**Kick-off: autonomous floor scrubber for indoor use**

Supermarkets, clinics and office blocks wash their hard floors at night, and our customers can't find staff for it. They want a robot that wets, scrubs and dries the floor by itself, and that a cleaner with no training can fill, empty and rinse. We plan 1,000 machines a year at a middle price. Processes and suppliers are open.

**Size and mass**
- At most 560 x 560 mm in plan and 700 mm high.
- It must turn round on the spot in an 800 mm aisle.
- At most 50 kg without water.

**Work**
- Cleaned width at least 350 mm, at a travel speed of at least 0.7 m/s.
- At least 8 L of clean water, and room for at least 7 L of dirty water. Dirty water must never reach the suction fan.
- Two hours on one charge at a mean 300 W, from a 25.9 V nominal battery.

**Floors**
- Wet tile, vinyl and sealed concrete, with ordinary detergent.
- It climbs a 1 in 12 ramp with full tanks, and stays put there if the power fails.
- It keeps driving with one wheel in a 10 mm dip.

**Safety**
- It must not drive down a stair.
- It stops when it touches someone.
- One emergency stop cuts travel, scrubbing and suction while navigation stays awake.

**Charging**
- It uses our present dock: two sprung contacts, 90 mm apart and 70 mm above the floor, 29.4 V and 8 A. The robot's own contacts must be dead away from the dock.

**Care**
- Water, battery and scrubbing gear come out without workshop tools. The scrubbing gear must come out with the robot standing on the floor.

# The design

**What the floor asks of the drive**

I budget 40 kg dry and, with both tanks full, 18 kg of water. On a 1 in 12 ramp, 58 kg pulls back with 58 x 9.81 / 12 = 47 N. Brush and blades drag about 20 N and rolling takes about 10 N, so the tyres must push 77 N. On 165 mm wheels that is 77 x 0.0825 / 2 = 3.2 N m each. At 93 rpm such a wheel runs at 0.8 m/s.

**A roller between the castors, not a disc**

One disc brush covering 350 mm is also 350 mm long. With a 165 mm wheel behind it, 45 mm of the permitted 560 remain for castor and squeegee. A roller of 60 mm diameter gives 400 mm of width in little length, so I lay it across the machine, 125 mm ahead of the middle. Two straight rubber blades follow it, and suction draws the water up between them. The drive wheels come behind the blades and run on dried or unwashed floor.

Two driven wheels and two castors turn the machine about a point 42 mm behind its middle. The farthest corner, on the brush door, is about 325 mm from that point, so it sweeps 650 mm. A steered and driven front wheel would save one drive motor but need a steering motor, and with the fixed axle further back the front corners would swing wider.

**Hub motors on sprung arms**

Geared motors 42 mm thick beside the wheels would reach 103 mm up and need two more openings in the base plate, whose underside lies at 99 mm. I use outer-rotor hub motors rated 5 N m, 12 N m peak, with a spring-applied 5 N m brake in each hub. Without power the brakes hold 2 x 5 / 0.0825 = 121 N against the ramp's 47 N.

Four rigid supports would lift a drive wheel over a dip. Each wheel therefore hangs on a trailing arm of 15 mm S355 plate, with 12 mm of droop. The pivot is low and ahead of the axle, so forward thrust presses the tyre down. The spring gives about 110 N at ride height and still about 55 N in a 10 mm dip. At ride height the arm's tail presses up against a rubber buffer, which keeps the body upright.

The tyre's middle is 47 mm outboard of the arm's. A 750 N knock puts 750 x 47 / 9 = 3.9 kN on each pivot bush, or 55 MPa on 12 x 6 mm. The bushes are rated 80 MPa.

The fixed axle is turned C45 and hollow, so the motor cable leaves through it. Drums and covers are gravity-cast A356, machined at the seats; 2,000 of each a year don't justify a pressure die.

**A scrubbing head that rests on the floor**

Pressing the brush down with a motor needs force control. Instead a screw lifts the head, and at work its nut runs on down and leaves the carrier floating. The carrier's weight, about 40 N, presses bristles and blades down. It can follow the floor 7 mm up and 5 mm down. A Tr8 x 2 screw is self-locking and lifts 150 N. Two 12 mm pins in long ball bushings, 260 mm apart, guide it.

An 80 W gear motor turns the roller at 600 rpm through a toothed belt, with 1.1 N m. If all 40 N bore on the bristles at a friction of 0.5, they would take 40 x 0.5 x 0.03 = 0.6 N m.

Roller and blades sit in an extruded aluminium cassette. It slides out through a side door and leaves the drive behind: a pointed hexagon enters the roller's plug, and magnets hold the cassette to the steel carrier.

**Two tanks and a dry fan**

The clean tank wraps round the rear and holds 10 L. It is rotomoulded HDPE with a 4 mm wall; a blow mould costs too much at this volume. The waste tank stands in the head, under the lid, and is full at 8 L. Both its risers end 19 mm above that level. A float ball shuts the air off 4 mm above it. The fan hangs below and blows its damp air down to the floor.

**Plates inside, mouldings outside**

Base plate and deck are 4 mm laser-cut steel, thick enough for M4 threads, with sawn aluminium posts between. A welded frame would need a jig and straightening. The skirt and the shells are injection-moulded ABS. Thermoforming has cheaper tools, but every window, seat and flange would need trimming or bonding.

The skirt is also the bumper. It stands on six rubber mounts of 4 N/mm and gives about 3 mm, so 72 N brings it to its stops. A switch sits in each corner.

**Seeing the edge in time**

From the 0.8 m/s that the wheels can reach, a 0.1 s reaction takes 80 mm and braking at 2.3 m/s² another 140 mm, 220 mm in all. Two sensors behind the low front windows meet the floor about 250 mm ahead of the front castor's swivel. A castor turned forward takes 12 mm of that and leaves 238 mm, only 18 mm more than needed. Down a 1 in 12 ramp, braking falls to 1.48 m/s² and 0.8 m/s needs 80 + 216 = 296 mm. The controller therefore holds the robot to 0.7 m/s, which stops in 70 + 107 = 177 mm on the level, and to 0.5 m/s down ramps, 50 + 84 = 134 mm. A tilt sensor on the control board tells it of the ramp. The lidar sees 250 degrees, not the rear, so reversing and turning are held to 0.1 m/s, guarded by bumper and cliff sensors.

**Power and leads**

The pack holds 25.9 x 25 = 647 Wh. A contactor feeds the drives; either stop button opens it, the brakes close and the logic stays on. The dock contacts reach the pack through diodes, so they are dead off the dock.

Battery, pump and boards sit on the deck, the wheel and brush drivers on the base plate. One trunk of leads rises at the front left. The suction hose bows forward through a slot in the deck, which gives it length for the lift's travel. Motors, brakes, castors, bearings, sensors, pump, fan and battery are bought.

**Building it and looking after it**

The base plate takes lift motor, lidar, drivers, arms and wheels. Then come the carrier from below, castors, springs, skirt and deck. Battery tray, boards and upper deck follow, then front shell, head, tanks, cassette and brush door. Leads are tied before the plate or shell that covers them.

In use the clean tank draws out to the rear, the waste tank lifts out by its handle, and battery and cassette leave on the right. The brush door's knob needs a coin at most.

**Check against the brief**

- Plan: met, 505 x 502 mm of 560 over door knob and charge contacts. Height: met, 655 mm of 700 over the front stop button.
- Turning: met, 650 mm. A soft nose that takes all 58 mm of length left brings the front corners to 367 mm from the turning point, if it is rounded like the skirt, and the sweep to 734 mm of the aisle's 800.
- Dry mass: not shown. 40 kg of the permitted 50 is a budget; the parts' masses have to be added up before release, and the robot is to be weighed.
- Cleaned width: met, 350 mm between the outer water jets; 400 mm is brushed and dried. Nine jets on a 350 mm drip bar would span only 311 mm, so the bar is 374 mm long and has ten. The bristles reach 47 mm past the last jet on the right and 4 mm on the left, so wetting at the ends is to be tested. A strip of about 41 mm stays unwashed along a wall on the right, 64 mm on the left.
- Speed: met on the level, 0.7 m/s; missed down ramps, where the stairs hold it to 0.5 m/s, below the brief's 0.7 m/s. At 0.7 m/s it would need 236 of the 238 mm. The step sensors must look farther ahead, or the buyer be asked whether 0.5 m/s will do.
- Water: met, 10 L clean against 8 and 8 L dirty against 7. If more than 80% comes back, the waste tank fills first.
- Dry fan: float and high risers are provided; foam and sloshing are to be tested.
- Two hours at 300 W: 647 / 300 = 2.2 h with a new pack, so little is left for ageing: a loss of 7% ends it, and the charging diodes' voltage drop already takes some. A larger pack has to be chosen, or a replacement limit agreed with the buyer. Fan and brush at full rating take 260 W and travel, brakes and electronics need more than the remaining 40 W, so the controller runs the fan below its rating. Whether that still dries the floor is to be tested.
- Ramp: torque and brakes meet it; grip on wet tile is to be tested.
- Dip: travel met, 12 mm; grip to be tested.
- Stairs: 238 - 177 = 61 mm of margin on the level and 238 - 134 = 104 mm down a 1 in 12 ramp, at the speeds the controller allows; to be tested on wet floors and ramps. Missed in reverse: the rear cliff sensors look only 12 mm beyond a castor turned rearward, and 0.1 m/s needs 12 mm, or 13 mm down a ramp. They must move rearward.
- Touch: missed. The bumper senses but barely cushions, so at full speed the robot relies on its forward sensors. They must slow it near people until it stops within the give of a soft nose in front of the skirt, which leaves the low windows and the lidar a clear view; speed and thickness have to be worked out within the 58 mm of length left, then tested. Reversing, it stops in 12 mm against the skirt's 3 mm, and turning is no better, so that speed must fall or the skirt give more.
- Emergency stop: met. The rear button is about 470 mm behind the front edge, too far for someone standing there, so a second one in series with it stands on the top, left of the screen and 125 mm behind that edge.
- Dock: met, 90 mm apart and 70 mm high, dead off the dock.
- Detergent and damp: to be tested on the plated steel.
- Care without workshop tools: met for tanks, battery and cassette. New blades need a screwdriver. Filling, emptying and rinsing are to be tried with untrained cleaners.
- Price: not costed. The skin moulds are the largest commitment, so it has to be worked out before they are ordered.

Some board leads share a plug type and can be swapped, so each function is tried before the shells are screwed down. The 12 V converter's temperature is still to be tested.

Neither the soft nose nor the rear cliff sensors' move is in the model below yet, and I hold back its release for both.

design.py (build123d, millimetres) builds the pieces and their assembly, and ends with product, the parts list, where each made piece names the folder of its shop programs. Its other words: bodies: what moves as one, the first standing still; joins: how the copies of a body hold; joints: a tree, each at 0 in the pose drawn; stops: copies that meet at the end of a range; couples: gears, screws, belts and cables; rolls: how it runs on the floor; springs: their two ends; cables: drawn only; order: each copy with the way it comes from, and how far; show: about six seconds of the product at work; along: threaded on before the wire is fixed; slings: cloth or cord fast to two bodies; carries: the load of its use; yearly: how many are made in a year; spec: the ratings, loads, sizes and flows of such a product; drives: what moves each axis; tools: tool points with their payload; unit: two parts of one bought reducer or screw. Part 1 of 4:

FILE: design.py
"""Autonomous floor scrubber. Sizes are in the robot's own frame: x to its left, y to its rear. HEADING stands it facing +x."""
import functools
import math

from build123d import *


# ---------------------------------------------------------------- skin
# Every tier is a rounded square with the same four corner centres; "a" is half its width.
CORNER = 81
WALL = 3
SKIRT_A, SKIRT_BOTTOM, SKIRT_TOP, SKIRT_DRAFT = 249.5, 15, 166, 0.6
SKIRT_OPEN = 215  # inner edge of the skirt's top flange
BODY_A, BODY_TOP_A, BODY_BOTTOM, BODY_TOP, BODY_WALL = 247.5, 200, 186, 440, 3.6
SEAM = 10  # y where the front shell ends and the clean tank begins
FLANGE_A, FLANGE_T, INSERT_D = 176, 4, 5  # top flange of the front shell
NECK_A = 199.3
HEAD_A, HEAD_BOTTOM, HEAD_TOP, HEAD_WALL, HEAD_DRAFT = 200.7, 450, 616, 3.5, 0.55
TOP, RING_IN = 630, 187.5
VISOR_A, VISOR_T, VISOR_BOTTOM, VISOR_TOP, VISOR_END, VISOR_R = 200, 1.5, 469, 607, 4, 7
EYE_Z = 591  # camera in the visor
VENT_Y, VENT_Z, VENT_L, VENT_W, VENT_PITCH = 76, 583.5, 38, 4.5, 8.5
BUTTON_Y, BUTTON_Z = (31, 68), 490
SCREEN_Y, SCREEN_L, SCREEN_W, SCREEN_SEAT = -128, 150, 88, 1.4
WINDOW_X, WINDOW_Z, WINDOW_L, WINDOW_H = 106, 44, 50, 22
HOOD_Z, OVAL_Z, OVAL_L, OVAL_H, SONAR_Z, SONAR_D = 396, 353, 52, 27, (231, 262), 14
# Camera hood, as sections parallel to the front: height, half width, lower edge, upper edge, corner radius
HOOD = [(-0.5, 79, -27, 31, 17), (1, 72, -24.5, 24, 13), (3, 66, -23, 18.5, 9), (16, 50, -17, -6, 4), (17.5, 46, -15, -10.5, 2)]
HOOD_ROOM = [(-5, 72, -24, 27, 13), (0, 63, -21.5, 17.5, 8), (14.2, 46, -15, -8.5, 2.5)]
DOOR_FRONT, DOOR_BOTTOM, DOOR_TOP, DOOR_T, DOOR_NOTCH_Z = -113, 200, 416, 2, 308  # battery door
CAP_Z, CAP_R, CAP_REAR, CAP_REAR_Z, CAP_BOTTOM, CAP_X, KNOB_D = 51, 39.5, -45, 60, 11, -253.5, 52  # brush door
GRIP_Y, GRIP_X, GRIP_BOTTOM, GRIP_TOP = 96, 191, 360, 384
DIMPLES, DIMPLE_DEPTH = [(96, 425, 6), (100, 405, 6), (128, 413, 3)], 2  # y, z, diameter: blind, on both flanks of the clean tank; depth to the drill's point
DRILL_POINT = 0.3  # a twist drill's cone, in diameters

# ---------------------------------------------------------------- frame
PLATE, FLOOR = 3, 4  # brackets take M3 threads; base plate and deck take M4
BASE_Z, BASE_A = 99, 227
DECK_Z, DECK_A = 182, 246
UPPER_Z, UPPER_A = BODY_TOP, 194
BASE_TOP, DECK_TOP, UPPER_TOP = BASE_Z + FLOOR, DECK_Z + FLOOR, UPPER_Z + PLATE
TRAY_TOP = UPPER_TOP + WALL
POST, POST_BORE, POST_THREAD = 20, 4.2, 14


def both(*places):
    """Each place on the left and on the right."""
    return [(s * x, y) for x, y in places for s in (1, -1)]


def grid(x, y, dx, dy):
    """Four places, dx by dy apart, round x, y."""
    return [(x + i * dx / 2, y + j * dy / 2) for i in (1, -1) for j in (1, -1)]


def pair(x, y, dx, dy=0):
    return [(x + s * dx / 2, y + s * dy / 2) for s in (1, -1)]


def circle(r, count, start=0, x=0, y=0):
    return [(x + r * math.cos(t), y + r * math.sin(t)) for t in (math.radians(start + 360 * k / count) for k in range(count))]


def tan(degrees):
    return math.tan(math.radians(degrees))


LOWER_POSTS = both((50, -131), (108, -3), (80, 132))
MIDDLE_POSTS = both((113, -125), (113, 105))
UPPER_POSTS = both((178, 3), (152, 152))
SKIRT_POSTS, SKIRT_MOUNT = both((147, -205), (221, -70), (205, 147)), 20  # the skirt is the bumper, and stands on rubber mounts
BUMPER_STOP, BUMPER_STOP_W, BUMP_SWITCH_R, BUMP_SWITCH_HOLES = 160.5, 36, 151, pair(0, 0, 22.2, 10.3)  # from each corner's centre; the skirt gives 3 to the stops
SHELL_SCREWS = both((186, -45), (155, -155), (60, -186))
LINER_A, LINER_T, LINER_V = 232, 2.5, [(60, -152), (260, -22)]  # the wall stands back for the lidar's view of 250 degrees
LIDAR_Y, LIDAR_PITCH, LIDAR_ROOM = -205, 30, 54

# ---------------------------------------------------------------- wheels
WHEEL_D, WHEEL_X, WHEEL_Y = 165, 168, 42  # WHEEL_X: inboard face of the hub cover
WHEEL_Z = WHEEL_D / 2
DRUM_D, DRUM_BORE, DRUM_LIP, DRUM_FLOOR, DRUM_END, HUB_BOSS = 140, 124, 4, 56, 61, 44
TYRE_END, STATOR_HUB, MOTOR_END = 42.5, (24, 35), 39  # the brake lies between the motor and the drum's floor
BRAKE_D, BRAKE_DISC, BRAKE_SCREWS = 84, (50, 52), circle(49, 3, 30)
HUB_SCREWS, HUB_THREAD = circle(66, 6), (10, 13)
HUB_BEARING, BEARING_FIT, SEAT_FIT = (17, 35, 10), -0.011, 0.015  # 6003-2RS; the turning outer rings are tight (N7), the inner rings slide (g6)
HUB_SEAL_D, HUB_NOSE, ORING_GROOVE = 30, -14, (121.6, 5.5, 7.5)
AXLE_FLATS, AXLE_SHOULDER, AXLE_NECK, AXLE_END, AXLE_BORE, STATOR_SEAT = 12, -16, -30.5, -50, 6.5, 20
AXLE_SHANK, AXLE_RELIEF, END_FLOAT, LEAD_BUSH = 14, 10.2, 0.3, (8, 4)
AXLE_SLOT, AXLE_SLOT_W, AXLE_SLOT_FLOOR, AXLE_BORE_END = (9.5, 19), 8, -3.5, 11  # the whole 6 mm cable leaves by this slot, on a bend of R18
ARM_T, PIVOT_Y, PIVOT_Z, PIVOT_D, SPRING_SEAT = 15, -26, 38, 12, 106  # trailing arms: forward thrust presses the tyres down
ARM_DROOP, ARM_BUMP = 10, 2.5
ARM_X = WHEEL_X + AXLE_SHOULDER - ARM_T / 2
PIVOT_BOLT, BUSH_D = 8.4, 14
LUG_GAP, LUG_SPACER, LUG_HOLE, LUG_PITCH = ARM_T / 2 + 1.2, 12, 16, 18
LUG_X = (ARM_X + LUG_GAP + PLATE, ARM_X - LUG_GAP - LUG_SPACER)  # each lug's outboard face; both feet point inboard
LUG_SCREWS = [p for x, y in both(*[(x - PLATE - LUG_HOLE, PIVOT_Y) for x in LUG_X]) for p in pair(x, y, 0, LUG_PITCH)]
TAB, DROOP_R, DROOP_D, BUFFER_Y, BUFFER_L = 10, 28, 10, 82, 15  # the arm's tail lies on its buffer at ride height, which keeps the body upright
WHEEL_SPRING = dict(wire=2.8, outer=26, active_coils=9, free_length=96, fitted_length=DECK_Z - SPRING_SEAT)  # 5.6 N/mm, 111 N: both castors stay loaded with empty tanks
CASTOR_Y, CASTOR_H, CASTOR_TRAIL, CASTOR_D = (-201, 185), 59, 12, 50
CASTOR_FEET = (84, 22)

# ---------------------------------------------------------------- cassette, brush drive and lift
ROLLER_Y, ROLLER_Z, ROLLER_D, ROLLER_CORE = -125, 46, 60, 30
# At work the nut goes right down and leaves the carrier floating: its own 40 N press the bristles in by 2 and fold the blades by 3.
LIFT, SCRUB, FLOAT = (-23, 4), -18, 12
NUT_FLANGE, NUT_PITCH = (30, 4), 21
CASSETTE_X, END_T = (-218, 188), 8
ROLLER_X = (CASSETTE_X[0] + 3.5, CASSETTE_X[1] - 2.5)  # 400 of bristles
CARRIER_Z, CARRIER_X, CARRIER_Y = 84, (-205, CASSETTE_X[1] + END_T + PLATE), (-178, -46)
CARRIER_TOP = CARRIER_Z + PLATE
CHAMBER_TOP, SUCTION, HOSE_BORE, PORT_D, SPIGOT_PITCH = 62, (55, -68), 32, 25, 41
HOSE_D, CLAMP_Z, CLAMP_W = 38, CARRIER_TOP + 11, 9
HOSE_BOW, HOSE_SLOT, HOSE_SLOT_Y = (-105, 247), (74, 48), SUCTION[1] - 11  # y, z of the hose's crest; length and width of its slot in the deck
# On the cassette's section: y from the roller's axis, z from the roller's axis
PORTS = [(-28.5, 22.5), (30.5, 19.5), (68.5, -2)]
REBATE_EDGE, REBATE_DEPTH = PORTS[0][0] + 4, 4.8  # the bearing end's front edge and its screw stand back, clear of the bumper's travel
BLADES, BLADE_H, BLADE_T, BLADE_BULB = [(47, -11), (68.5, -11)], 20, 2, 2.4  # soft rubber, 60 Shore A: each folds under 11 N
NOTCHES, NOTCH = 16, (8, 7)  # they let water and air in under the front blade
TROUGH_DRAINS, TROUGH_DRAIN = 8, (37, 2.5)
PULL_KNOB = (55, 0)
MAGNETS, MAGNET_SEAT = [(-17, 20), (17, 20)], (12.2, 3)
RAIL_L, RAIL_X, RAIL_HOLE, RAIL_SCREWS = 370, -200, 27, (-180, -45, 15, 150)
BAR_PITCH, BAR_THREAD = 40, (12, 15)
DRIP_Y, DRIP_X, DRIP_CLIPS, DRIP_JETS = -164, (-180, 194), (-140, 130), 10
DRIP_INSET, DRIP_SPAN = 12, 350  # the jets span the width to be cleaned, between elbow and cap
DRIP_Z, DRIP_TUBE, JET_D = CARRIER_Z - 5, (8, 1), 0.8
BELT_C = 67.5  # HTD 3M, 225 long, on two pulleys of 30 teeth
MOTOR_X, MOTOR_Z, MOTOR_PCD, MOTOR_FEET = 204, ROLLER_Z + BELT_C, 32, grid(180, ROLLER_Y, 13, 56)
HOUSING_X, HOUSING_L, HOUSING_PCD, PULLEY_X, PULLEY_L = 188.5, 22, 38, 211.3, 20.2  # the pulleys' hubs point outboard, 4.6 from the skirt
BRUSH_BEARING, BRUSH_FIT, HOUSING_FIT = (8, 22, 7), 0.009, 0.02  # 608-2RS, stainless; the turning inner rings are tight (m5), the outer rings slide (H7) and are bonded
GUIDES, GUIDE_D, GUIDE_PCD, BUSHING_L = both((130, -70)), 12, 32, 57
GUIDE_L = BASE_TOP + BUSHING_L - LIFT[0] - CARRIER_TOP
GUIDE_THREAD = (12, 15)
SCREW_Y, NEMA_PITCH = -22, 31  # NEMA 17 face
SWITCH_AT, SWITCH_Z = (-60, CARRIER_Y[1] + 16), [CARRIER_Z + PLATE / 2 + z for z in (SCRUB, 0)]  # each sees the carrier's rear edge from 2 mm, at work and raised
SWITCH_FEET = pair(SWITCH_AT[0], SWITCH_AT[1] + 17, 12)

# ---------------------------------------------------------------- water and air
TANK_WALL, TANK_TOP, NOTCH_X, NOTCH_Y = 4, 433, 125, 150
FILLER, FILLER_Z, FILLER_D, OUTLET, OUTLET_D = (148, 45), 418, 30, (-30, 203), 16
LOCK_Y, LOCK_D, LOCK_TRAVEL, LOCK_PITCH, LOCK_SEAT = 200, 16, 8, 34, 1
LOCK_SPRING = dict(wire=0.8, outer=10, active_coils=6, free_length=28, fitted_length=21)
WASTE_Y, WASTE_L, WASTE_W, WASTE_R, WASTE_BOTTOM, WASTE_TOP, WASTE_WALL, WASTE_RIM = 52, 316, 228, 76, 451, 604, 2.5, 4
INLET, FAN, RISER_TOP, RISER_D, RISER_DRAFT = (55, -28), (0, 70), 603, 34.5, 0.6
FLOAT_AT, BALL_D, BALL_SEAT, BALL_TRAVEL, CAGE_D, CAGE_BOTTOM = (-52, 70), 34, 26, 40, 40, 533  # the ball shuts the air off with the water at 588
BAIL_D, BAIL_X, BAIL_Z, BAIL_REACH, BAIL_BEND, BAIL_TIP, BAIL_PIN, BAIL_UP = 8, 167.5, 620.5, 108, 70, 6, 4, 90
EAR_X, EAR_T, EAR_W, COVER_EDGE = 161.6, 3.2, 32, 1.5
WASTE_FULL, FLOOR_RIBS, COVER_RIB_PITCH = 584, (31, 79, 122), 44  # 8 litres; the ribs bear the fan's 15 kPa
FAN_Z, FAN_MOUNTS, MUFFLER = 415, circle(75, 3, 30, *FAN), (82, 40)
PUMP, VALVE = (-62, 62), (0, 40)

# ---------------------------------------------------------------- electrics
BATTERY_Y, BATTERY_X, BATTERY_W, BATTERY_H, BATTERY_TRAY_Z, BATTERY_TRAY_T = -54, (-180, 30), 80, 180, 211, PLATE
BATTERY_FEET, BATTERY_LOCK = grid(-70, BATTERY_Y, 160, 40), (BATTERY_X[0] - 9, BATTERY_Y)
BATTERY_PIN_Z = 20  # a pin on the tray's end stop enters the pack and holds its inner end down
BOARD_L, BOARD_W, BOARD_T, BOARD_PITCH, BOARD_STAND = 120, 80, 1.6, (108, 68), 10
POWER_BOARD, CONTROL_BOARD = (150, -60), (0, -180)
BOARD_POSTS = grid(*POWER_BOARD, *BOARD_PITCH) + grid(*CONTROL_BOARD, *BOARD_PITCH)


def row(x, y, pitch, *names):
    return {name: (x + k * pitch, y) for k, name in enumerate(names)}


POWER_PLUGS = {**row(-39, 32, 15, "lift", "pump", "valve"), **row(7, 32, 16, "bus", "charger"), "battery": (40, 32), "link": (-29, -32), **row(-2, -32, 14, "computer", "stop"), **row(27, -32, 14, "coil", "light")}
CONTROL_PLUGS = {**row(-42, 33, 12, "battery", "wheel driver", "lower switch", "upper switch", "brush driver", "lidar", "left range", "right range"),
                 **row(-42, 22, 12, "right cliff", "fan", "computer", "bumper"), "link": (24, 22),
                 **row(-42, -32, 12, "lower sonar", "upper sonar", "twin sonar", "clean level", "waste level", "front button", "rear button", "left cliff")}
WHEEL_DRIVER, BRUSH_DRIVER, BUS, CONTACTOR, FUSE, COMPUTER = (-18, 65), (-130, -135), (-46, -62), (135, -170), (-125, -172), (-20, -110)
WHEEL_DRIVER_FEET, COMPUTER_FEET = grid(*WHEEL_DRIVER, 140, 70), grid(*COMPUTER, 142, 60)
BASE_FEET = WHEEL_DRIVER_FEET + pair(*BRUSH_DRIVER, 80) + pair(*BUS, 60)
DECK_FEET = pair(*CONTACTOR, 52) + pair(*FUSE, 60) + pair(*PUMP, 52) + pair(*VALVE, 36) + pair(OUTLET[0], NOTCH_Y - 18, 36)
CLIFFS = both((160, -192), (130, 208))
SENSOR_X, STEP_TILT = 14, 12
GROMMET_D = 30
DECK_WAYS = [(0, -116), (160, -9), (-30, 10)]
UPPER_WAYS = [(85, -100)]
BASE_WAYS, SENSOR_WAYS = both((112, 112)), [*both((90, -185)), (-86, SWITCH_AT[1] - 3.5)]
WATER_WAY = (DRIP_X[0] - 6, DRIP_Y)
CONTACT_X, CONTACT_Z, CONTACT_COLLAR, STOP_Z = 45, 70, 9, 570
FRONT_STOP = (130, -125)  # second stop button, on the top panel
CAMERA_FEET = pair(0, -157, 40)

# ---------------------------------------------------------------- lid and doors
LID_FRONT, LID_Y, LID_Z, LID_OPEN, LID_HINGE_X, LID_DROP = -70, 184, TOP - 2.4, 95, 50, 7.1
STRAP_X, STRAP_FOOT, STRAP_HEAD, STRAP_FOLD = 178, 100, 86, 25  # along y: on the head, on the lid, and where it lies folded
PANEL_SCREWS = both((120, -88), (92, -160))
DOOR_PAD = [(31, 14.6), (48, 16.2)]  # the face that the arm is bonded to, from the hinge line
DOOR_HINGE_Y, DOOR_HINGE_L, DOOR_OPEN, CATCH_Z = -135, 90, 107, 350
CAP_PIN, CAP_KNUCKLE, CAP_OPEN, LATCH_X = (-250.5, -48), (27, 41), 145, -238
PIN_D, CAP_PIN_D, CAP_PIN_TOP = 3, 3.1, 50

CUT, HEADING = Mode.SUBTRACT, Rot(0, 0, 90)
UP, DOWN, LEFT, RIGHT, FRONT, REAR = (0, 0, 1), (0, 0, -1), (1, 0, 0), (-1, 0, 0), (0, -1, 0), (0, 1, 0)
SLOPE = (BODY_A - BODY_TOP_A) / (BODY_TOP - BODY_BOTTOM)
LEAN = math.atan(SLOPE)


def skirt_a(z):
    return SKIRT_A - (z - SKIRT_BOTTOM) * tan(SKIRT_DRAFT)


def body_a(z, depth=0):
    return BODY_A - (z - BODY_BOTTOM) * SLOPE - depth / math.cos(LEAN)


def head_a(z):
    return HEAD_A - (z - HEAD_BOTTOM) * tan(HEAD_DRAFT)


def across(a, y):
    """How far out a tier of half width a stands at y, in its corner."""
    return CORNER + math.sqrt((a - CORNER) ** 2 - max(abs(y) - CORNER, 0) ** 2)


def at(x, y, z, up=UP, x_dir=None):
    """A place whose z axis points along up."""
    return Location(Plane((x, y, z), x_dir or (REAR if abs(up[0]) > 0.9 else LEFT), up))


def front_face(z, depth=0):
    """The sloping front at height z: x across, y up the slope, z outward."""
    return Plane((0, -body_a(z), z), LEFT, (0, -math.cos(LEAN), math.sin(LEAN))).offset(-depth)


def side_face(y, z, depth=0):
    """The sloping right side at y, z: x rearward, y down the slope, z outward."""
    return Plane((-body_a(z), y, z), REAR, (-math.cos(LEAN), 0, math.sin(LEAN))).offset(-depth)


def head_face(along, z, out, depth=0):
    """A place on one of the head's flat sides, square to its draft."""
    a, lean = head_a(z) - depth, tan(HEAD_DRAFT)
    return at(out[0] * a or along, out[1] * a or along, z, tuple(Vector(out[0], out[1], lean).normalized()))


DOOR_ENDS = [Vector(9 - across(body_a(z), DOOR_HINGE_Y), DOOR_HINGE_Y, z) for z in (DOOR_BOTTOM, DOOR_TOP)]
DOOR_HINGE = Plane((DOOR_ENDS[0] + DOOR_ENDS[1]) / 2, REAR, DOOR_ENDS[1] - DOOR_ENDS[0])  # x rearward, y outward
CAMERA = at(0, -186, 392, REAR)  # the depth camera's back


# ---------------------------------------------------------------- features, used inside BuildPart
def block(x0, x1, y0, y1, z0, z1, mode=Mode.ADD):
    add(Solid.make_box(abs(x1 - x0), abs(y1 - y0), abs(z1 - z0), Plane((min(x0, x1), min(y0, y1), min(z0, z1)))), mode=mode)


def rod(d, start, end, mode=Mode.ADD):
    way = Vector(end) - Vector(start)
    add(Solid.make_cylinder(d / 2, way.length, Plane(start, z_dir=way)), mode=mode)


def pegs(d, places, z0, z1, mode=Mode.ADD, draft=0):
    """Upright cylinders from z0, where they are d across, to z1; with draft they narrow on the way."""
    h, way = abs(z1 - z0), (0, 0, z1 - z0)
    planes = [Plane((x, y, z0), z_dir=way) for x, y in places]
    add([Solid.make_cone(d / 2, d / 2 - h * tan(draft), h, p) if draft else Solid.make_cylinder(d / 2, h, p) for p in planes], mode=mode)


def holes(d, places, z0=-1000, z1=1000, draft=0):
    pegs(d, places, z0, z1, CUT, draft)


def hexagon(af, z0, z1, mode=Mode.ADD):
    add(Solid.extrude(Face(Wire.make_polygon([(x, y, z0) for x, y in circle(af / math.sqrt(3), 6)])), (0, 0, z1 - z0)), mode=mode)


def spun(profile, mode=Mode.ADD):
    """Revolves a list of (radius, z) about z."""
    add(Solid.revolve(Face(Wire.make_polygon([(r, 0, z) for r, z in profile])), 360, Axis.Z), mode=mode)


def band(profile):
    """A section, a face in XZ or a list of (a, z), run round the rounded square."""
    face = profile if isinstance(profile, Face) else Face(Wire.make_polygon([(a, 0, z) for a, z in profile]))
    face = face.translate((0, CORNER, 0))
    quarter = [Solid.extrude(face, (0, -2 * CORNER, 0)), Solid.revolve(face, 90, Axis((CORNER, CORNER, 0), UP))]
    parts = [s.rotate(Axis.Z, 90 * k) for k in range(4) for s in quarter]
    return parts[0].fuse(*parts[1:]).clean()


@functools.cache
def tier(*rows):
    """A solid tier through rows of (a, z), from the bottom up."""
    z0, z1 = rows[0][1], rows[-1][1]
    return band([(CORNER, z0), *rows, (CORNER, z1)]).fuse(Solid.make_box(2 * CORNER, 2 * CORNER, z1 - z0, Plane((-CORNER, -CORNER, z0)))).clean()


def body(depth=0, z0=BODY_BOTTOM, z1=BODY_TOP):
    """The tapering middle, so far under its skin."""
    return tier((body_a(z0, depth), z0), (body_a(z1, depth), z1))


def skirt_body(depth=0, z0=SKIRT_BOTTOM, z1=SKIRT_TOP):
    return tier((skirt_a(z0) - depth, z0), (skirt_a(z1) - depth, z1))


def head_body(depth=0, z0=HEAD_BOTTOM, z1=HEAD_TOP):
    return tier((head_a(z0) - depth, z0), (head_a(z1) - depth, z1))


def plan(a, z=0):
    with BuildSketch(Plane.XY.offset(z)) as outline:
        RectangleRounded(2 * a, 2 * a, a - CORNER)
    return outline.sketch


def folded(line, t, radius):
    """The section of a sheet bent at right angles, in XZ, from the corners of its middle line."""
    ways = [(Vector(b) - Vector(a)).normalized() for a, b in zip(line, line[1:])]
    normals = [Vector(-w.Y, w.X) * (t / 2) for w in ways]
    shifts = [normals[0], *(a + b for a, b in zip(normals, normals[1:])), normals[-1]]
    with BuildSketch(Plane.XZ) as section:
        Polygon(*[Vector(p) - s for p, s in zip(line, shifts)], *[Vector(p) + s for p, s in zip(line, shifts)][::-1], align=None)
        for k in range(1, len(line) - 1):
            inward = math.copysign(1, ways[k - 1].cross(ways[k]).Z)
            for side, r in ((inward, radius), (-inward, radius + t)):
                fillet(section.vertices().sort_by_distance(Vector(line[k]) + shifts[k] * side)[0], r)
    return section.sketch


# ================================================================ skin
def cap_outline(inset=0, rear=CAP_REAR, bottom=CAP_BOTTOM, x=CAP_X):
    """The brush door's arch, on a plane at x: it falls to the rear along a tangent."""
    r, dy, dz = CAP_R - inset, CAP_REAR - ROLLER_Y, CAP_REAR_Z - CAP_Z
    t = math.atan2(dz, dy) + math.acos(CAP_R / math.hypot(dy, dz))
    touch = (ROLLER_Y + r * math.cos(t), CAP_Z + r * math.sin(t))
    with BuildSketch(Plane.YZ.offset(x)) as outline:
        with BuildLine():
            Polyline((ROLLER_Y - r, CAP_Z), (ROLLER_Y - r, bottom), (rear, bottom), (rear, touch[1] - (rear - touch[0]) / math.tan(t)), touch)
            ThreePointArc(touch, (ROLLER_Y, CAP_Z + r), (ROLLER_Y - r, CAP_Z))
        make_face()
    return outline.sketch


def skirt_openings():
    """What the three slides form: the low windows, the brush door's arch and the contact holes."""
    with BuildPart() as windows:
        with BuildSketch(Plane.XZ.offset(SKIRT_OPEN)):
            with Locations(*both((WINDOW_X, WINDOW_Z))):
                SlotOverall(WINDOW_L, WINDOW_H)
        extrude(amount=90)
    with BuildPart() as arch:
        extrude(cap_outline(0.6, CAP_REAR + 1, SKIRT_BOTTOM - 5, -SKIRT_OPEN + 5), amount=95, dir=RIGHT)
    with BuildPart() as contacts:
        for x, z in both((CONTACT_X, CONTACT_Z)):
            rod(CONTACT_COLLAR + 0.3, (x, SKIRT_OPEN, z), (x, 305, z))
    return windows.part, arch.part, contacts.part


def make_skirt():
    edge = SKIRT_TOP - 2
    with BuildPart() as skirt:
        add(tier((SKIRT_A, SKIRT_BOTTOM), (skirt_a(edge), edge), (skirt_a(edge) - 1.5, SKIRT_TOP)))
        add(skirt_body(WALL, SKIRT_BOTTOM - 1, SKIRT_TOP - WALL), mode=CUT)
        extrude(plan(SKIRT_OPEN, SKIRT_TOP), amount=-2 * WALL, mode=CUT)
        holes(LIDAR_ROOM, [(0, LIDAR_Y)], SKIRT_TOP - WALL, SKIRT_TOP)
        holes(4.5, SKIRT_POSTS)
        add(list(skirt_openings()), mode=CUT)
    return skirt.part


def liner_outline(a, inset, z):
    """The plan of the slit's back wall: the rounded square, cut back in a V behind the lidar."""
    (x0, y0), (x1, y1) = LINER_V
    along = inset * math.hypot(x1 - x0, y1 - y0) / (x1 - x0)
    knee = x0 - (along - inset) * (x1 - x0) / (y1 - y0)
    with BuildSketch(Plane.XY.offset(z)) as outline:
        RectangleRounded(2 * a, 2 * a, a - CORNER)
        Polygon((-knee, y0 + inset), (knee, y0 + inset), (x1, y1 + along), (x1, 300), (-x1, 300), (-x1, y1 + along), align=None, mode=Mode.INTERSECT)
    return outline.sketch


def make_slit_liner():
    floor, top = SKIRT_TOP + LINER_T, DECK_Z - 1  # it moves with the skirt, clear of the deck
    with BuildPart() as liner:
        extrude(plan(skirt_a(SKIRT_TOP) - 4, SKIRT_TOP), amount=LINER_T)
        extrude(liner_outline(LINER_A, 0, floor), amount=top - floor, taper=1)
        extrude(liner_outline(LINER_A - 3, 3, floor), amount=top - floor, taper=-1, mode=CUT)
        extrude(liner_outline(SKIRT_OPEN, 6, SKIRT_TOP), amount=LINER_T, mode=CUT)
        holes(LIDAR_ROOM, [(0, LIDAR_Y)])
        holes(4.5, SKIRT_POSTS)
    return liner.part


def make_low_window():
    """A cup of infrared-clear plastic whose face follows the skirt's corner; z is outward."""
    r = skirt_a(WINDOW_Z) - CORNER
    centre = (CORNER - WINDOW_X, 0, -r)
    with BuildPart() as room:
        with BuildSketch(Plane.XY.offset(-15)):
            SlotOverall(WINDOW_L - 3.2, WINDOW_H - 3.2)
        extrude(amount=16, taper=0.6)
        rod(2 * r - 4, Vector(centre) + (0, -30, 0), Vector(centre) + (0, 30, 0), Mode.INTERSECT)
    with BuildPart() as window:
        with BuildSketch(Plane.XY.offset(-15)):
            SlotOverall(WINDOW_L + 0.1, WINDOW_H + 0.1)
        extrude(amount=16, taper=0.6)
        rod(2 * r, Vector(centre) + (0, -30, 0), Vector(centre) + (0, 30, 0), Mode.INTERSECT)
        add(room.part, mode=CUT)
    return window.part


def hood(rows):
    with BuildPart() as bulge:
        for height, half, low, high, r in rows:
            with BuildSketch(front_face(HOOD_Z, -height)):
                with Locations((0, (low + high) / 2)):
                    RectangleRounded(2 * half, high - low, r)
        loft(ruled=True)
    return bulge.part


def camera_pocket():
    """Inside the hood, for the depth camera's nose"""
    with BuildPart() as pocket:
        with BuildSketch(front_face(HOOD_Z)):
            with Locations((0, -15.5)):
                RectangleRounded(82, 5.6, 1.5)
        extrude(amount=13, taper=0.6)
    return pocket.part


def door_outline(inset, rear, x=-300):
    with BuildSketch(Plane.YZ.offset(x)) as outline:
        with Locations(((DOOR_FRONT + inset + rear) / 2, (DOOR_BOTTOM + DOOR_TOP) / 2)):
            Rectangle(rear - DOOR_FRONT - inset, DOOR_TOP - DOOR_BOTTOM - 2 * inset)
        fillet(outline.vertices().group_by(Axis.X)[0], 9 - inset)
    return outline.sketch


def finger_notch():
    with BuildSketch(Plane.YZ.offset(-300)) as notch:
        with Locations((SEAM, DOOR_NOTCH_Z)):
            SlotOverall(42, 12, rotation=90)
    return notch.sketch


def door_recess():
    """The battery door's seat and the opening in it, formed by one slide."""
    with BuildPart() as recess:
        extrude(door_outline(0, SEAM + 8), amount=130)
        add(body(DOOR_T + 0.1), mode=CUT)
        extrude(door_outline(5, SEAM - 12), amount=130)
        extrude(finger_notch(), amount=130)
        add(body(BODY_WALL), mode=CUT)
    return recess.part


def make_front_shell(drilled=True):
    under = BODY_TOP - FLANGE_T
    with BuildPart() as flange:
        add(body(1, under, BODY_TOP))
        add(body(BODY_TOP_A - FLANGE_A, under, BODY_TOP), mode=CUT)
        block(-300, 300, -10, 300, 0, TOP, CUT)
    with BuildPart() as shell:
        add(body())
        add(hood(HOOD))
        add(body(BODY_WALL), mode=CUT)
        add(hood(HOOD_ROOM), mode=CUT)
        add(camera_pocket(), mode=CUT)
        add(flange.part)
        block(-300, 300, SEAM, 300, 0, TOP, CUT)
        add(door_recess(), mode=CUT)
        with BuildSketch(front_face(HOOD_Z, 8)):  # the depth camera looks down through the hood's underside
            with Locations((0, -19.9)):
                RectangleRounded(84, 4.8, 1.5)
        extrude(amount=30, mode=CUT)
        with BuildSketch(front_face(OVAL_Z, 8)):
            SlotOverall(OVAL_L, OVAL_H)
        with BuildSketch(*[front_face(z, 8) for z in SONAR_Z]):
            Circle(SONAR_D / 2)
        extrude(amount=8.5, mode=CUT)
        if drilled:
            holes(INSERT_D, SHELL_SCREWS, under - 1, BODY_TOP)  # for M4 heat-set inserts
    return shell.part


def hood_underside():
    (w0, _, v0, *_), (w1, _, v1, *_) = HOOD[2:4]
    return (front_face(HOOD_Z).location * at(0, (v0 + v1) / 2, (w0 + w1) / 2, (0, w0 - w1, v1 - v0)))


def make_camera_window():
    with BuildPart() as window:
        with BuildSketch():
            RectangleRounded(89, 13.5, 4)
        extrude(amount=1)
    return window.part


def make_battery_door():
    reach = [math.hypot(DOOR_FRONT - DOOR_HINGE_Y, (p.X + across(body_a(p.Z), DOOR_FRONT)) * math.cos(LEAN)) + 1.2 for p in DOOR_ENDS]
    length = (DOOR_ENDS[1] - DOOR_ENDS[0]).length + 12
    (x0, y0), (x1, y1) = DOOR_PAD
    with BuildPart() as pad:
        block(-300, 0, DOOR_HINGE_Y + x0 + 1, DOOR_HINGE_Y + x1, DOOR_HINGE.origin.Z - 40, DOOR_HINGE.origin.Z + 40)
        add(body(1), mode=Mode.INTERSECT)
        split(bisect_by=Plane(DOOR_HINGE.location * at(x0, y0, 0, (y0 - y1, x1 - x0, 0), UP)))
    with BuildPart() as door:
        extrude(door_outline(1, SEAM), amount=130)
        add(body(), mode=Mode.INTERSECT)
        add(body(DOOR_T), mode=CUT)
        add(pad.part)
        extrude(finger_notch(), amount=130, mode=CUT)
        add(Solid.make_cone(*reach, length, DOOR_HINGE.offset(-length / 2)), mode=CUT)  # the front edge swings clear
    return door.part


def door_arm_section():
    """Gooseneck that carries the battery door round the edge of its opening"""
    (x0, y0), (x1, y1) = DOOR_PAD
    with BuildSketch() as section:
        Circle(4)
        Polygon((0, 0), (0, -37.5), (3, -37.5), (3, 0), align=None)
        SlotArc(CenterArc((0, 0), 36, -87.6, 112), 3)
        Polygon((x0 + 2, y0 - 3), (x1, y1 - 3), (x1, y1), (x0, y0), align=None)
        Polygon((2 * x0 - x1, 2 * y0 - y1), (x1, y1), (x1, 40), (2 * x0 - x1, 40), align=None, mode=CUT)
        Circle(1.6, mode=CUT)
    return section.sketch


def make_door_arm():
    with BuildPart() as arm:
        extrude(door_arm_section(), amount=DOOR_HINGE_L / 2, both=True)
    return arm.part


def make_door_bracket():
    """Two ears on a strip that is bonded inside the front shell"""
    half = DOOR_HINGE_L / 2 + 0.5
    with BuildPart() as bracket:
        block(-22, -7, -8, 10, -half - 10, half + 10)
        for z in (-half - 10, half):
            with BuildSketch(Plane.XY.offset(z)):
                Polygon((-22, -8), (2, -5), (6, 0), (6, 12), (-22, 12), align=None)
            extrude(amount=10)
        add(DOOR_HINGE.location.inverse() * body(BODY_WALL), mode=Mode.INTERSECT)
        holes(PIN_D + 0.1, [(0, 0)])
    return bracket.part


def make_brush_door(drilled=True):
    knuckles = [(CAP_BOTTOM + 5, CAP_KNUCKLE[0] - 0.3), (CAP_KNUCKLE[1] + 0.3, CAP_REAR_Z - 3)]
    with BuildPart() as room:
        extrude(cap_outline(2.6, CAP_REAR - 2.6, CAP_BOTTOM + 2.6, CAP_X + 2.5), amount=34, dir=LEFT, taper=-1)
        fillet(room.faces().sort_by(Axis.X)[0].edges(), 1.5)
    with BuildPart() as door:
        extrude(cap_outline(), amount=32, dir=LEFT, taper=-1)
        fillet(door.faces().sort_by(Axis.X)[0].edges(), 3.8)
        add(room.part, mode=CUT)
        add(skirt_body(-0.2, 0), mode=CUT)
        with BuildSketch(Plane.YZ.offset(CAP_X + 4)):  # open below, where the cassette drops
            with Locations((ROLLER_Y - CAP_R + 2, 0)):
                Rectangle(100, CAP_BOTTOM + 3.5, align=Align.MIN)
        extrude(amount=30, taper=-1, mode=CUT)
        for z0, z1 in knuckles:
            rod(5.4, (*CAP_PIN, z0), (*CAP_PIN, z1))
            block(CAP_X + 1.5, CAP_PIN[0], CAP_PIN[1] - 2.7, CAP_PIN[1], z0, z1)
        block(CAP_X - 1, 0, CAP_PIN[1] - 3.3, 0, CAP_KNUCKLE[0] - 0.3, CAP_KNUCKLE[1] + 0.3, CUT)
        block(CAP_X - 1, 0, CAP_PIN[1] - 2, 0, CAP_REAR_Z - 1.2, TOP, CUT)  # this corner swings into the arch
        if drilled:
            holes(CAP_PIN_D, [CAP_PIN], 0, CAP_PIN_TOP)
        with BuildSketch(Plane.YZ.offset(CAP_X + 2)):  # bearing for the knob
            with Locations((ROLLER_Y, CAP_Z)):
                Circle(7.8)
        extrude(amount=LATCH_X - 0.6 - CAP_X - 2, taper=1)
        with BuildSketch(Plane.YZ.offset(CAP_X + 2)):  # two ribs end the latch's quarter turn
            with Locations((ROLLER_Y - 6.05, CAP_Z + 15)):
                Rectangle(2.4, 6)
            with Locations((ROLLER_Y + 15, CAP_Z - 6.05)):
                Rectangle(6, 2.4)
        extrude(amount=LATCH_X + 1.5 - CAP_X - 2, taper=1)
        add(Solid.make_cone(5.1, 5.25, 16, Plane((CAP_X, ROLLER_Y, CAP_Z), z_dir=LEFT)), mode=CUT)
    return door.part


def make_brush_door_hinge():
    """Middle knuckle of the brush door, on a foot that is bonded inside the skirt"""
    x, y = CAP_PIN
    with BuildPart() as hinge:
        block(-SKIRT_A, 7.5 - SKIRT_A, CAP_REAR + 1, CAP_REAR + 26, CAP_KNUCKLE[0] - 4, CAP_KNUCKLE[1] + 8)
        add(skirt_body(WALL), mode=Mode.INTERSECT)
        block(x, 7.5 - SKIRT_A, y - 2, CAP_REAR + 1, *CAP_KNUCKLE)
        rod(5.8, (x, y, CAP_KNUCKLE[0]), (x, y, CAP_KNUCKLE[1]))
        holes(PIN_D + 0.4, [CAP_PIN])
    return hinge.part


def make_door_knob():
    """z = 0 lies on the door's face; the stem points to -z."""
    seat = CAP_X - LATCH_X
    with BuildPart() as knob:
        spun([(0, 0), (KNOB_D / 2, 0), (KNOB_D / 2, 1.4), (KNOB_D / 2 - 1, 2.4), (0, 2.4)])
        with BuildSketch(Plane.XY.offset(2.4)):  # coin slot
            SlotOverall(38, 2.2)
        extrude(amount=-1, mode=CUT)
        pegs(9.9, [(0, 0)], 0, seat, draft=0.6)
        with BuildSketch(Plane.XY.offset(seat)):  # two flats drive the latch
            Circle(4.5)
            Rectangle(6.5, 10, mode=Mode.INTERSECT)
        extrude(amount=-1.4)
        holes(2.8, [(0, 0)], seat - 1.4, -1, 0.5)
    return knob.part


def make_latch_tongue():
    with BuildPart() as tongue:
        with BuildSketch():
            Circle(9)
            with Locations((0, 20)):
                SlotOverall(50, 10, rotation=90)
        extrude(amount=1.5)
        with BuildSketch():
            Circle(4.6)
            Rectangle(6.7, 10, mode=Mode.INTERSECT)
        extrude(amount=1.5, mode=CUT)
    return tongue.part


def make_scuff_strip():
    with BuildPart() as strip:
        with BuildSketch():
            SlotOverall(84, 3)
            Polygon((14, 0), (16, -6), (19, -6), (23, 0), align=None)
        extrude(amount=1)
    return strip.part


def tank_cuts(w=0):
    """What the mould's front and rear halves press into the clean tank; w further in for its inside."""
    def pocket(x0, x1, y0, y1, z0, z1, r):
        box = Solid.make_box(x1 - x0 + 2 * w, y1 - y0 + 2 * w, z1 - z0 + 2 * w, Plane((x0 - w, y0 - w, z0 - w)))
        return box.fillet(r + w, box.edges())
    front = [pocket(-NOTCH_X, NOTCH_X, -50, NOTCH_Y, 100, 500, 30), pocket(80, FILLER[0] + 24, -50, FILLER[1] + 28, FILLER_Z, 500, 4)]
    front.append(Pos(0, NOTCH_Y + 14, BODY_BOTTOM) * Rot(-30, 0, 0) * pocket(-15, 15, -45, 12, -30, 0, 4))  # this ramp presses the lock button down
    rear = [pocket(x, x + 80, GRIP_Y, 300, GRIP_BOTTOM, GRIP_TOP, 3) for x in (GRIP_X, -GRIP_X - 80)]
    return front, [*rear, pocket(-26, 26, LOCK_Y - LOCK_D / 2 - 1.5, 300, 150, BODY_BOTTOM + 24, 4)]


def ridges(part):
    """The sharp outside edges."""
    normals = {}
    for face in part.faces():
        for edge in face.edges():
            normals.setdefault(edge, []).append(face.normal_at(edge @ 0.5))
    return [edge for edge, n in normals.items() if n[0].dot(n[-1]) < 0.99 and not part.is_inside(edge @ 0.5 + (n[0] - n[1]) * 0.2)]


def tank_form(w=0):
    front, rear = tank_cuts(w)
    with BuildPart() as form:
        add(body(w, BODY_BOTTOM + w, TANK_TOP - w))
        block(-300, 300, -300, SEAM + 0.6 + w, 0, TOP, CUT)
        for cut in front + rear:
            add(cut, mode=CUT)
        fillet(ridges(form.solid()), 2)
    return form.part


def tank_holes():
    """Mouth, direction, diameter and depth of each hole that is drilled in the clean tank; only filler and outlet go through."""
    drilled = [((*FILLER, FILLER_Z), DOWN, FILLER_D, 9), ((OUTLET[0], NOTCH_Y, OUTLET[1]), REAR, OUTLET_D, 9)]
    for y, z, d in DIMPLES:
        for s in (1, -1):
            x = across(body_a(z), y)
            out = Vector(s * (x - CORNER), y - CORNER).normalized() * math.cos(LEAN) + Vector(0, 0, math.sin(LEAN))
            drilled.append((Vector(s * x, y, z), -out, d, DIMPLE_DEPTH - DRILL_POINT * d))
    return drilled


def make_clean_tank():
    with BuildPart() as tank:
        add(tank_form())
        add(tank_form(TANK_WALL), mode=CUT)
        for mouth, way, d, depth in tank_holes():
            with Locations(Plane(mouth, z_dir=way)):
                spun([(0, -1), (d / 2, -1), (d / 2, depth), (0, depth + DRILL_POINT * d)], CUT)
    return tank.part


def make_neck_tray():
    """The black neck; it is also the head's floor and the waste tank's well."""
    lip = head_a(HEAD_BOTTOM) - HEAD_WALL - 0.3
    with BuildPart() as tray:
        add(tier((NECK_A, BODY_TOP), (NECK_A - 0.15, HEAD_BOTTOM), (lip, HEAD_BOTTOM), (lip - 0.2, HEAD_BOTTOM + 6)))
        add(tier((NECK_A - 3, BODY_TOP), (NECK_A - 3.1, UPPER_TOP)), mode=CUT)
        add(tier((lip - 2.3, TRAY_TOP), (lip - 2, HEAD_BOTTOM + 6)), mode=CUT)
        pegs(HOSE_BORE + 0.3, [INLET, FAN], UPPER_TOP, UPPER_TOP - 16, draft=1)  # hose spigots
        holes(27, [INLET, FAN], TRAY_TOP, UPPER_TOP - 16, 0.6)
        with BuildSketch(Plane.XY.offset(UPPER_TOP - 16)):  # keeps fingers from the impeller
            with Locations(FAN):
                with PolarLocations(0, 3, angular_range=180):
                    Rectangle(28, 2)
        extrude(amount=3, taper=1)
        extrude(waste_outline(0.5, TRAY_TOP), amount=18, taper=1)  # the well's wall
        extrude(waste_outline(-2, TRAY_TOP), amount=18, taper=-1, mode=CUT)
        with BuildSketch(Plane.XY.offset(TRAY_TOP)):  # ribs under the waste tank
            with Locations(*grid(0, WASTE_Y, 180, 110), *pair(0, WASTE_Y, 270)):
                SlotOverall(50, 2.4, rotation=90)
        extrude(amount=WASTE_BOTTOM - TRAY_TOP, taper=1)
        with BuildSketch(Plane.XY.offset(UPPER_TOP)):
            with Locations(*upper_post_places(0)):
                RectangleRounded(POST + 1, POST + 1, 1)
        extrude(amount=WALL, mode=CUT)
        holes(13, MIDDLE_POSTS)  # the frame's screws bear on the upper deck
        holes(4.5, SHELL_SCREWS + FAN_MOUNTS + COMPUTER_FEET + CAMERA_FEET)
        holes(GROMMET_D + 8, UPPER_WAYS)
    return tray.part


def upper_post_places(z):
    return [Location((x, y, z), (0, 0, 45 if y > CORNER else 0)) for x, y in UPPER_POSTS]


def visor_outline(extra=0):
    """The visor, seen from the side and run right across the head."""
    with BuildPart() as outline:
        with BuildSketch(Plane.YZ):
            with Locations((VISOR_END + extra - 150, (VISOR_BOTTOM + VISOR_TOP) / 2)):
                RectangleRounded(300, VISOR_TOP - VISOR_BOTTOM + 2 * extra, VISOR_R + extra)
        extrude(amount=260, both=True)
    return outline.part


def visor_recess():
    with BuildPart() as recess:
        add(visor_outline(0.3))
        extrude(plan(VISOR_A - VISOR_T), amount=TOP, mode=CUT)
    return recess.part


def head_openings():
    """The holes in the head's front, right and rear walls."""
    with BuildPart() as front:
        rod(8, (0, -180, EYE_Z), (0, -260, EYE_Z))
    with BuildPart() as right:
        with BuildSketch(Plane.YZ.offset(-180)):
            with Locations((VENT_Y, VENT_Z)):
                with GridLocations(0, VENT_PITCH, 1, 3):
                    SlotOverall(VENT_L, VENT_W)
            with Locations(*[(y, BUTTON_Z) for y in BUTTON_Y]):
                Circle(8.1)
        extrude(amount=-80)
    with BuildPart() as rear:  # 22.3 panel hole of the stop button
        rod(22.3, (0, 180, STOP_Z), (0, 260, STOP_Z))
    return front.part, right.part, rear.part


def waste_outline(extra, z):
    with BuildSketch(Plane.XY.offset(z)) as outline:
        with Locations((0, WASTE_Y)):
            RectangleRounded(WASTE_L + 2 * extra, WASTE_W + 2 * extra, WASTE_R + extra)
    return outline.sketch


LID_FOOT_SCREWS = [p for x, y in both((LID_HINGE_X, LID_Y - 3)) for p in pair(x, y, 28)]
LEAF_HOLES = (-12, 12, 7)  # from the hinge's axis to their middle, and their pitches
LID_LEAF_SCREWS = [p for x, y in both((LID_HINGE_X, LID_Y + LEAF_HOLES[0])) for p in grid(x, y, *LEAF_HOLES[1:])]


def make_head_shell():
    with BuildPart() as shell:
        add(head_body())
        add(head_body(HEAD_WALL, HEAD_BOTTOM - 1, HEAD_TOP - WALL), mode=CUT)
        add(visor_recess(), mode=CUT)
        add(list(head_openings()), mode=CUT)
        extrude(waste_outline(WASTE_RIM + 2.5, HEAD_TOP), amount=-2 * WALL, mode=CUT)
        with BuildSketch(Plane.XY.offset(HEAD_TOP)):  # the bail's ends dip in here as it is raised
            with Locations(*both((BAIL_X - 2, WASTE_Y))):
                RectangleRounded(16, 20, 3)
        extrude(amount=-2 * WALL, mode=CUT)
        top = (HEAD_TOP - WALL, HEAD_TOP)
        holes(24, [(0, SCREEN_Y), FRONT_STOP], *top)
        holes(4, [(RING_IN + 5, -40)], *top)  # for the light strip's lead
        holes(7.1, UPPER_POSTS, *top)  # steel sleeves take the screws' load
        holes(3.4, [*PANEL_SCREWS, *LID_FOOT_SCREWS, (STRAP_X, STRAP_FOOT)], *top)
    return shell.part


def make_visor():
    with BuildPart() as visor:
        extrude(plan(VISOR_A), amount=TOP)
        extrude(plan(VISOR_A - VISOR_T), amount=TOP, mode=CUT)
        add(visor_outline(), mode=Mode.INTERSECT)
        rod(5, (0, -180, EYE_Z), (0, -260, EYE_Z), CUT)
    return visor.part


def make_light_ring():
    out = head_a(HEAD_TOP)
    with BuildSketch() as section:
        with BuildLine():
            Polyline((RING_IN + 2, TOP), (RING_IN, TOP), (RING_IN + 0.2, HEAD_TOP), (RING_IN + 2.2, HEAD_TOP), (RING_IN + 2.5, TOP - 2.8))
            RadiusArc((RING_IN + 2.5, TOP - 2.8), (out - 2.6, HEAD_TOP), 16)
            Polyline((out - 2.6, HEAD_TOP), (out, HEAD_TOP), (out, HEAD_TOP + 1.2))
            RadiusArc((out, HEAD_TOP + 1.2), (RING_IN + 2, TOP), -16)
        make_face()
        fillet(section.vertices().sort_by_distance((RING_IN + 2.5, TOP - 2.8))[0], 0.8)
    with BuildPart() as lens:
        add(band(Plane.XZ * section.face()))
    return lens.part

def make_top_panel():
    with BuildPart() as panel:
        extrude(plan(RING_IN - 0.3, TOP), amount=-WALL)
        block(-200, 200, LID_FRONT - 0.7, 200, 0, TOP, CUT)
        with BuildSketch(Plane.XY.offset(TOP)):
            with Locations((0, SCREEN_Y)):
                RectangleRounded(SCREEN_L + 0.4, SCREEN_W + 0.4, 2.2)
        extrude(amount=-SCREEN_SEAT, mode=CUT)
        with BuildSketch(Plane.XY.offset(TOP)):
            with Locations((0, SCREEN_Y)):
                RectangleRounded(SCREEN_L - 7, SCREEN_W - 7, 1)
        extrude(amount=-WALL, mode=CUT)
        pegs(6.6, PANEL_SCREWS, TOP - WALL, HEAD_TOP, draft=1)
        holes(2.3, PANEL_SCREWS, HEAD_TOP, TOP - WALL, 0.5)
        holes(22.3, [FRONT_STOP], TOP - WALL, TOP)
    return panel.part


def make_lid():
    with BuildPart() as lid:
        extrude(Pos(0, -1.5) * plan(RING_IN - 0.5, TOP), amount=-WALL)  # the rear edge swings clear of the light ring
        block(-200, 200, -200, LID_FRONT, 0, TOP, CUT)
        for side in (1, -1):  # and so do its corners
            block(side * 88, side * 200, LID_Y - 3.2, 200, 0, TOP, CUT)
        with BuildSketch(Plane.XY.offset(TOP)):  # notches for the hinges and a finger
            with Locations(*both((LID_HINGE_X, LID_Y))):
                RectangleRounded(24, 9, 1)
            with Locations((RING_IN, -35)):
                SlotOverall(50, 22, rotation=90)
        extrude(amount=-WALL, mode=CUT)
        with BuildSketch(Plane.XY.offset(TOP - WALL)):  # two ribs stiffen it and stand on the head
            with Locations(*both((168.5, -10))):
                SlotOverall(100, 2, rotation=90)
        extrude(amount=HEAD_TOP + WALL - TOP, taper=0.6)
        for boss, pilot, places in ((5, 1.7, LID_LEAF_SCREWS), (6.6, 2.3, [(STRAP_X, STRAP_HEAD)])):
            pegs(boss, places, TOP - WALL, LID_Z - LID_DROP, draft=1)
            holes(pilot, places, LID_Z - LID_DROP, TOP - WALL, 0.5)
    return lid.part


# ================================================================ waste tank
def make_waste_tank(drilled=True):
    floor = WASTE_BOTTOM + WASTE_WALL
    with BuildPart() as ribs:
        with BuildSketch(Plane.XY.offset(floor)):
            with Locations(*both(*[(x, WASTE_Y) for x in FLOOR_RIBS])):
                Rectangle(2, WASTE_W)
        extrude(amount=25, taper=0.6)
        add(waste_room(WASTE_WALL / 2), mode=Mode.INTERSECT)
    with BuildPart() as ears:  # the bail hangs in them
        with BuildSketch(Plane.YZ):
            with Locations((WASTE_Y, BAIL_Z)):
                Circle(5.5)
            Polygon((WASTE_Y - EAR_W / 2, WASTE_TOP), (WASTE_Y + EAR_W / 2, WASTE_TOP), (WASTE_Y + 4.7, BAIL_Z + 2.8), (WASTE_Y - 4.7, BAIL_Z + 2.8), align=None)
        extrude(amount=BAIL_X, both=True)
        with BuildSketch(Plane.XY.offset(WASTE_TOP)):
            with Locations(*both((EAR_X, WASTE_Y))):
                Rectangle(EAR_T, 2 * EAR_W)
        extrude(amount=30, taper=0.6, mode=Mode.INTERSECT)
        for s in (1, -1):
            block(s * WASTE_L / 2, s * (EAR_X + EAR_T / 2), WASTE_Y - EAR_W / 2, WASTE_Y + EAR_W / 2, WASTE_TOP - WASTE_WALL, WASTE_TOP)
    with BuildPart() as tank:
        extrude(waste_outline(0, WASTE_TOP), amount=WASTE_BOTTOM - WASTE_TOP, taper=1)
        fillet(tank.faces().sort_by(Axis.Z)[0].edges(), 6)
        extrude(waste_outline(WASTE_RIM, WASTE_TOP), amount=-WASTE_WALL)
        add(waste_room(WASTE_WALL), mode=CUT)
        add(ribs.part)
        add(ears.part)
        pegs(RISER_D, [INLET, FAN], floor, RISER_TOP, draft=RISER_DRAFT)  # risers: dirty water in, air out
        holes(RISER_D - 2 * WASTE_WALL, [INLET, FAN], WASTE_BOTTOM, RISER_TOP, RISER_DRAFT)
        if drilled:
            rod(BAIL_PIN + 0.2, (-BAIL_X, WASTE_Y, BAIL_Z), (BAIL_X, WASTE_Y, BAIL_Z), CUT)
    return tank.part


def waste_room(w):
    with BuildPart() as room:
        extrude(waste_outline(-w, WASTE_TOP), amount=WASTE_BOTTOM + w - WASTE_TOP, taper=1)
        fillet(room.faces().sort_by(Axis.Z)[0].edges(), 6 - w)
    return room.part


GASKET_T = 3
COVER_Z = WASTE_TOP + GASKET_T - 1  # on its squeezed gasket
COVER_TOP, BELL_BOTTOM = COVER_Z + WASTE_WALL + 16, RISER_TOP - 5
DOMES, DOME_L, DOME_W = [(INLET[0] + 4, INLET[1]), ((FAN[0] + FLOAT_AT[0]) / 2, FAN[1])], FAN[0] - FLOAT_AT[0], 46  # over the inlet and over the float's elbow


def dome_outline(places, extra, z):
    with BuildSketch(Plane.XY.offset(z)) as outline:
        with Locations(*places):
            SlotCenterToCenter(DOME_L, DOME_W + 2 * extra)
    return outline.sketch


def make_tank_cover():
    with BuildPart() as cover:
        extrude(waste_outline(COVER_EDGE, COVER_Z), amount=WASTE_WALL)
        extrude(waste_outline(-WASTE_WALL - 0.3, COVER_Z), amount=-10, taper=2)  # lip inside the tank
        extrude(waste_outline(-2 * WASTE_WALL - 0.3, COVER_Z), amount=-10, taper=-1, mode=CUT)
        with BuildSketch(Plane.XY.offset(COVER_Z + WASTE_WALL)):  # seven ribs bear the vacuum, and lift the cover off
            for k in range(-3, 4):
                with Locations((k * COVER_RIB_PITCH, WASTE_Y)):
                    SlotOverall(WASTE_W - (46 if abs(k) == 3 else 6), 2.3, rotation=90)
        extrude(amount=COVER_TOP - COVER_Z - WASTE_WALL, taper=0.6)
        block(-WASTE_L, WASTE_L, WASTE_Y + BAIL_REACH - BAIL_D, TOP, BAIL_Z - BAIL_D / 2, TOP, CUT)  # the folded bail lies on their ends
        extrude(dome_outline(DOMES, WASTE_WALL, COVER_Z), amount=COVER_TOP - COVER_Z, taper=1)
        extrude(dome_outline(DOMES[:1], WASTE_WALL, COVER_Z), amount=BELL_BOTTOM - COVER_Z, taper=1)  # a wide bell turns the dirty water down and slows its air
        extrude(dome_outline(DOMES, 0, COVER_Z), amount=COVER_TOP - WASTE_WALL - COVER_Z, taper=1, mode=CUT)
        extrude(dome_outline(DOMES[:1], 0, COVER_Z), amount=BELL_BOTTOM - COVER_Z, taper=-1, mode=CUT)
    return cover.part


def make_bail():
    """The waste tank's handle, folded to the rear; the origin lies on its pivots' axis."""
    with BuildPart() as bail:
        with BuildLine():
            FilletPolyline((BAIL_X, -BAIL_TIP), (BAIL_X, BAIL_REACH), (-BAIL_X, BAIL_REACH), (-BAIL_X, -BAIL_TIP), radius=BAIL_BEND)
        with BuildSketch(Plane((BAIL_X, -BAIL_TIP, 0), z_dir=REAR)):
            Circle(BAIL_D / 2)
        sweep()
        rod(BAIL_PIN, (-BAIL_X - BAIL_D, 0, 0), (BAIL_X + BAIL_D, 0, 0), CUT)
    return bail.part


def make_tank_gasket():
    with BuildPart() as gasket:
        extrude(waste_outline(COVER_EDGE, 0), amount=GASKET_T)
        extrude(waste_outline(-WASTE_WALL, 0), amount=GASKET_T, mode=CUT)
    return gasket.part


def ring(outside, bore, height):
    with BuildPart() as part:
        pegs(outside, [(0, 0)], 0, height)
        if bore:
            holes(bore, [(0, 0)])
    return part.part


FILTER = (50, CAGE_D - 1.2, RISER_TOP - CAGE_BOTTOM)  # a foam sleeve, stretched over the float's cage


def make_filter():
    return ring(*FILTER)


def make_port_gasket():
    return ring(48, 27, 7)


def make_spigot_gasket():
    return ring(HOSE_BORE + 4, PORT_D, SPIGOT_GASKET)


# ================================================================ frame
GUIDE_SCREWS = [p for x, y in GUIDES for p in circle(GUIDE_PCD / 2, 4, 45, x, y)]
CASTOR_BOLTS = [p for y in CASTOR_Y for p in grid(0, y, *CASTOR_FEET)]
CLIFF_SCREWS = [(x, y - math.copysign(10, y)) for x, y in CLIFFS]
CORNERS = [Location((x, y, 0), (0, 0, math.degrees(math.atan2(y, x)) - 90)) for x, y in ((CORNER, -CORNER), (CORNER, CORNER), (-CORNER, CORNER), (-CORNER, -CORNER))]  # y points outward
BUMP_SWITCH_SCREWS = [tuple((p * Pos(x, BUMP_SWITCH_R + y)).position)[:2] for p in CORNERS for x, y in BUMP_SWITCH_HOLES]
BUFFERS, SPRINGS = both((ARM_X, BUFFER_Y)), both((ARM_X, WHEEL_Y))


def make_base_plate():
    with BuildPart() as plate:
        with BuildSketch():
            RectangleRounded(2 * BASE_A, 2 * BASE_A, BASE_A - CORNER)
            with Locations(*[p * Pos(0, BUMPER_STOP - 15) for p in CORNERS]):  # the skirt's stops, which carry the bump switches
                RectangleRounded(BUMPER_STOP_W, 30, 2)
            with Locations(*both((WHEEL_X + 43, WHEEL_Y + 1.5))):  # wheels
                RectangleRounded(100, WHEEL_D + 16, 8, mode=CUT)
            with Locations(*both((ARM_X + 6.5, WHEEL_Y + 2))):  # springs
                RectangleRounded(60, 52, 8, mode=CUT)
            with Locations((MOTOR_X - 30, ROLLER_Y)):  # brush motor
                RectangleRounded(170, 52, 8, mode=CUT)
        extrude(amount=FLOOR)
        holes(62, [SUCTION])  # the hose's clamp travels through it
        holes(40, [MUFFLER])
        holes(23, [(0, SCREW_Y)])
        holes(GROMMET_D, BASE_WAYS)
        holes(18, [WATER_WAY])
        holes(14, GUIDES + SENSOR_WAYS)
        holes(5.5, LOWER_POSTS)
        holes(4.5, pair(0, LIDAR_Y, LIDAR_PITCH))
        holes(4, LUG_SCREWS + CASTOR_BOLTS + SKIRT_POSTS + GUIDE_SCREWS + BASE_FEET + SWITCH_FEET + CLIFF_SCREWS)
        holes(3.5, grid(0, SCREW_Y, NEMA_PITCH, NEMA_PITCH))
        holes(3, BUMP_SWITCH_SCREWS)
        with Locations(*[(x, y, FLOOR) for x, y in BUFFERS]):
            CounterSinkHole(1.7, 3.4, counter_sink_angle=90)
    return plate.part


def make_deck():
    with BuildPart() as deck:
        extrude(plan(DECK_A), amount=FLOOR)
        with BuildSketch():  # windows under the tank and the battery
            with Locations(*both((135, 165))):
                Circle(32)
            with Locations(*both((190, 62))):
                RectangleRounded(50, 96, 15)
            with Locations((-73, BATTERY_Y)):  # the right guide pin rises through this one
                RectangleRounded(136, 64, 15)
            with Locations((20, 100)):
                RectangleRounded(50, 60, 15)
            with Locations((SUCTION[0], HOSE_SLOT_Y)):  # the suction hose swings in this one
                SlotOverall(*HOSE_SLOT, rotation=90)
        extrude(amount=FLOOR, mode=CUT)
        holes(40, [MUFFLER])
        holes(20, GUIDES[:1])
        holes(GROMMET_D, DECK_WAYS)
        holes(LOCK_D + 0.4, [(0, LOCK_Y)])
        holes(5.5, LOWER_POSTS + MIDDLE_POSTS)
        holes(4, DECK_FEET + BATTERY_FEET)
        holes(3, BOARD_POSTS + pair(0, LOCK_Y, LOCK_PITCH))
        with Locations(*[(x, y, FLOOR) for x, y in SPRINGS]):
            CounterSinkHole(1.7, 3.4, counter_sink_angle=90)
    return deck.part


def make_upper_deck():
    with BuildPart() as deck:
        extrude(plan(UPPER_A), amount=PLATE)
        holes(42, [INLET, FAN])
        holes(GROMMET_D, UPPER_WAYS)
        holes(5.5, MIDDLE_POSTS + UPPER_POSTS)
        holes(4.5, SHELL_SCREWS + FAN_MOUNTS + CAMERA_FEET + COMPUTER_FEET)
    return deck.part
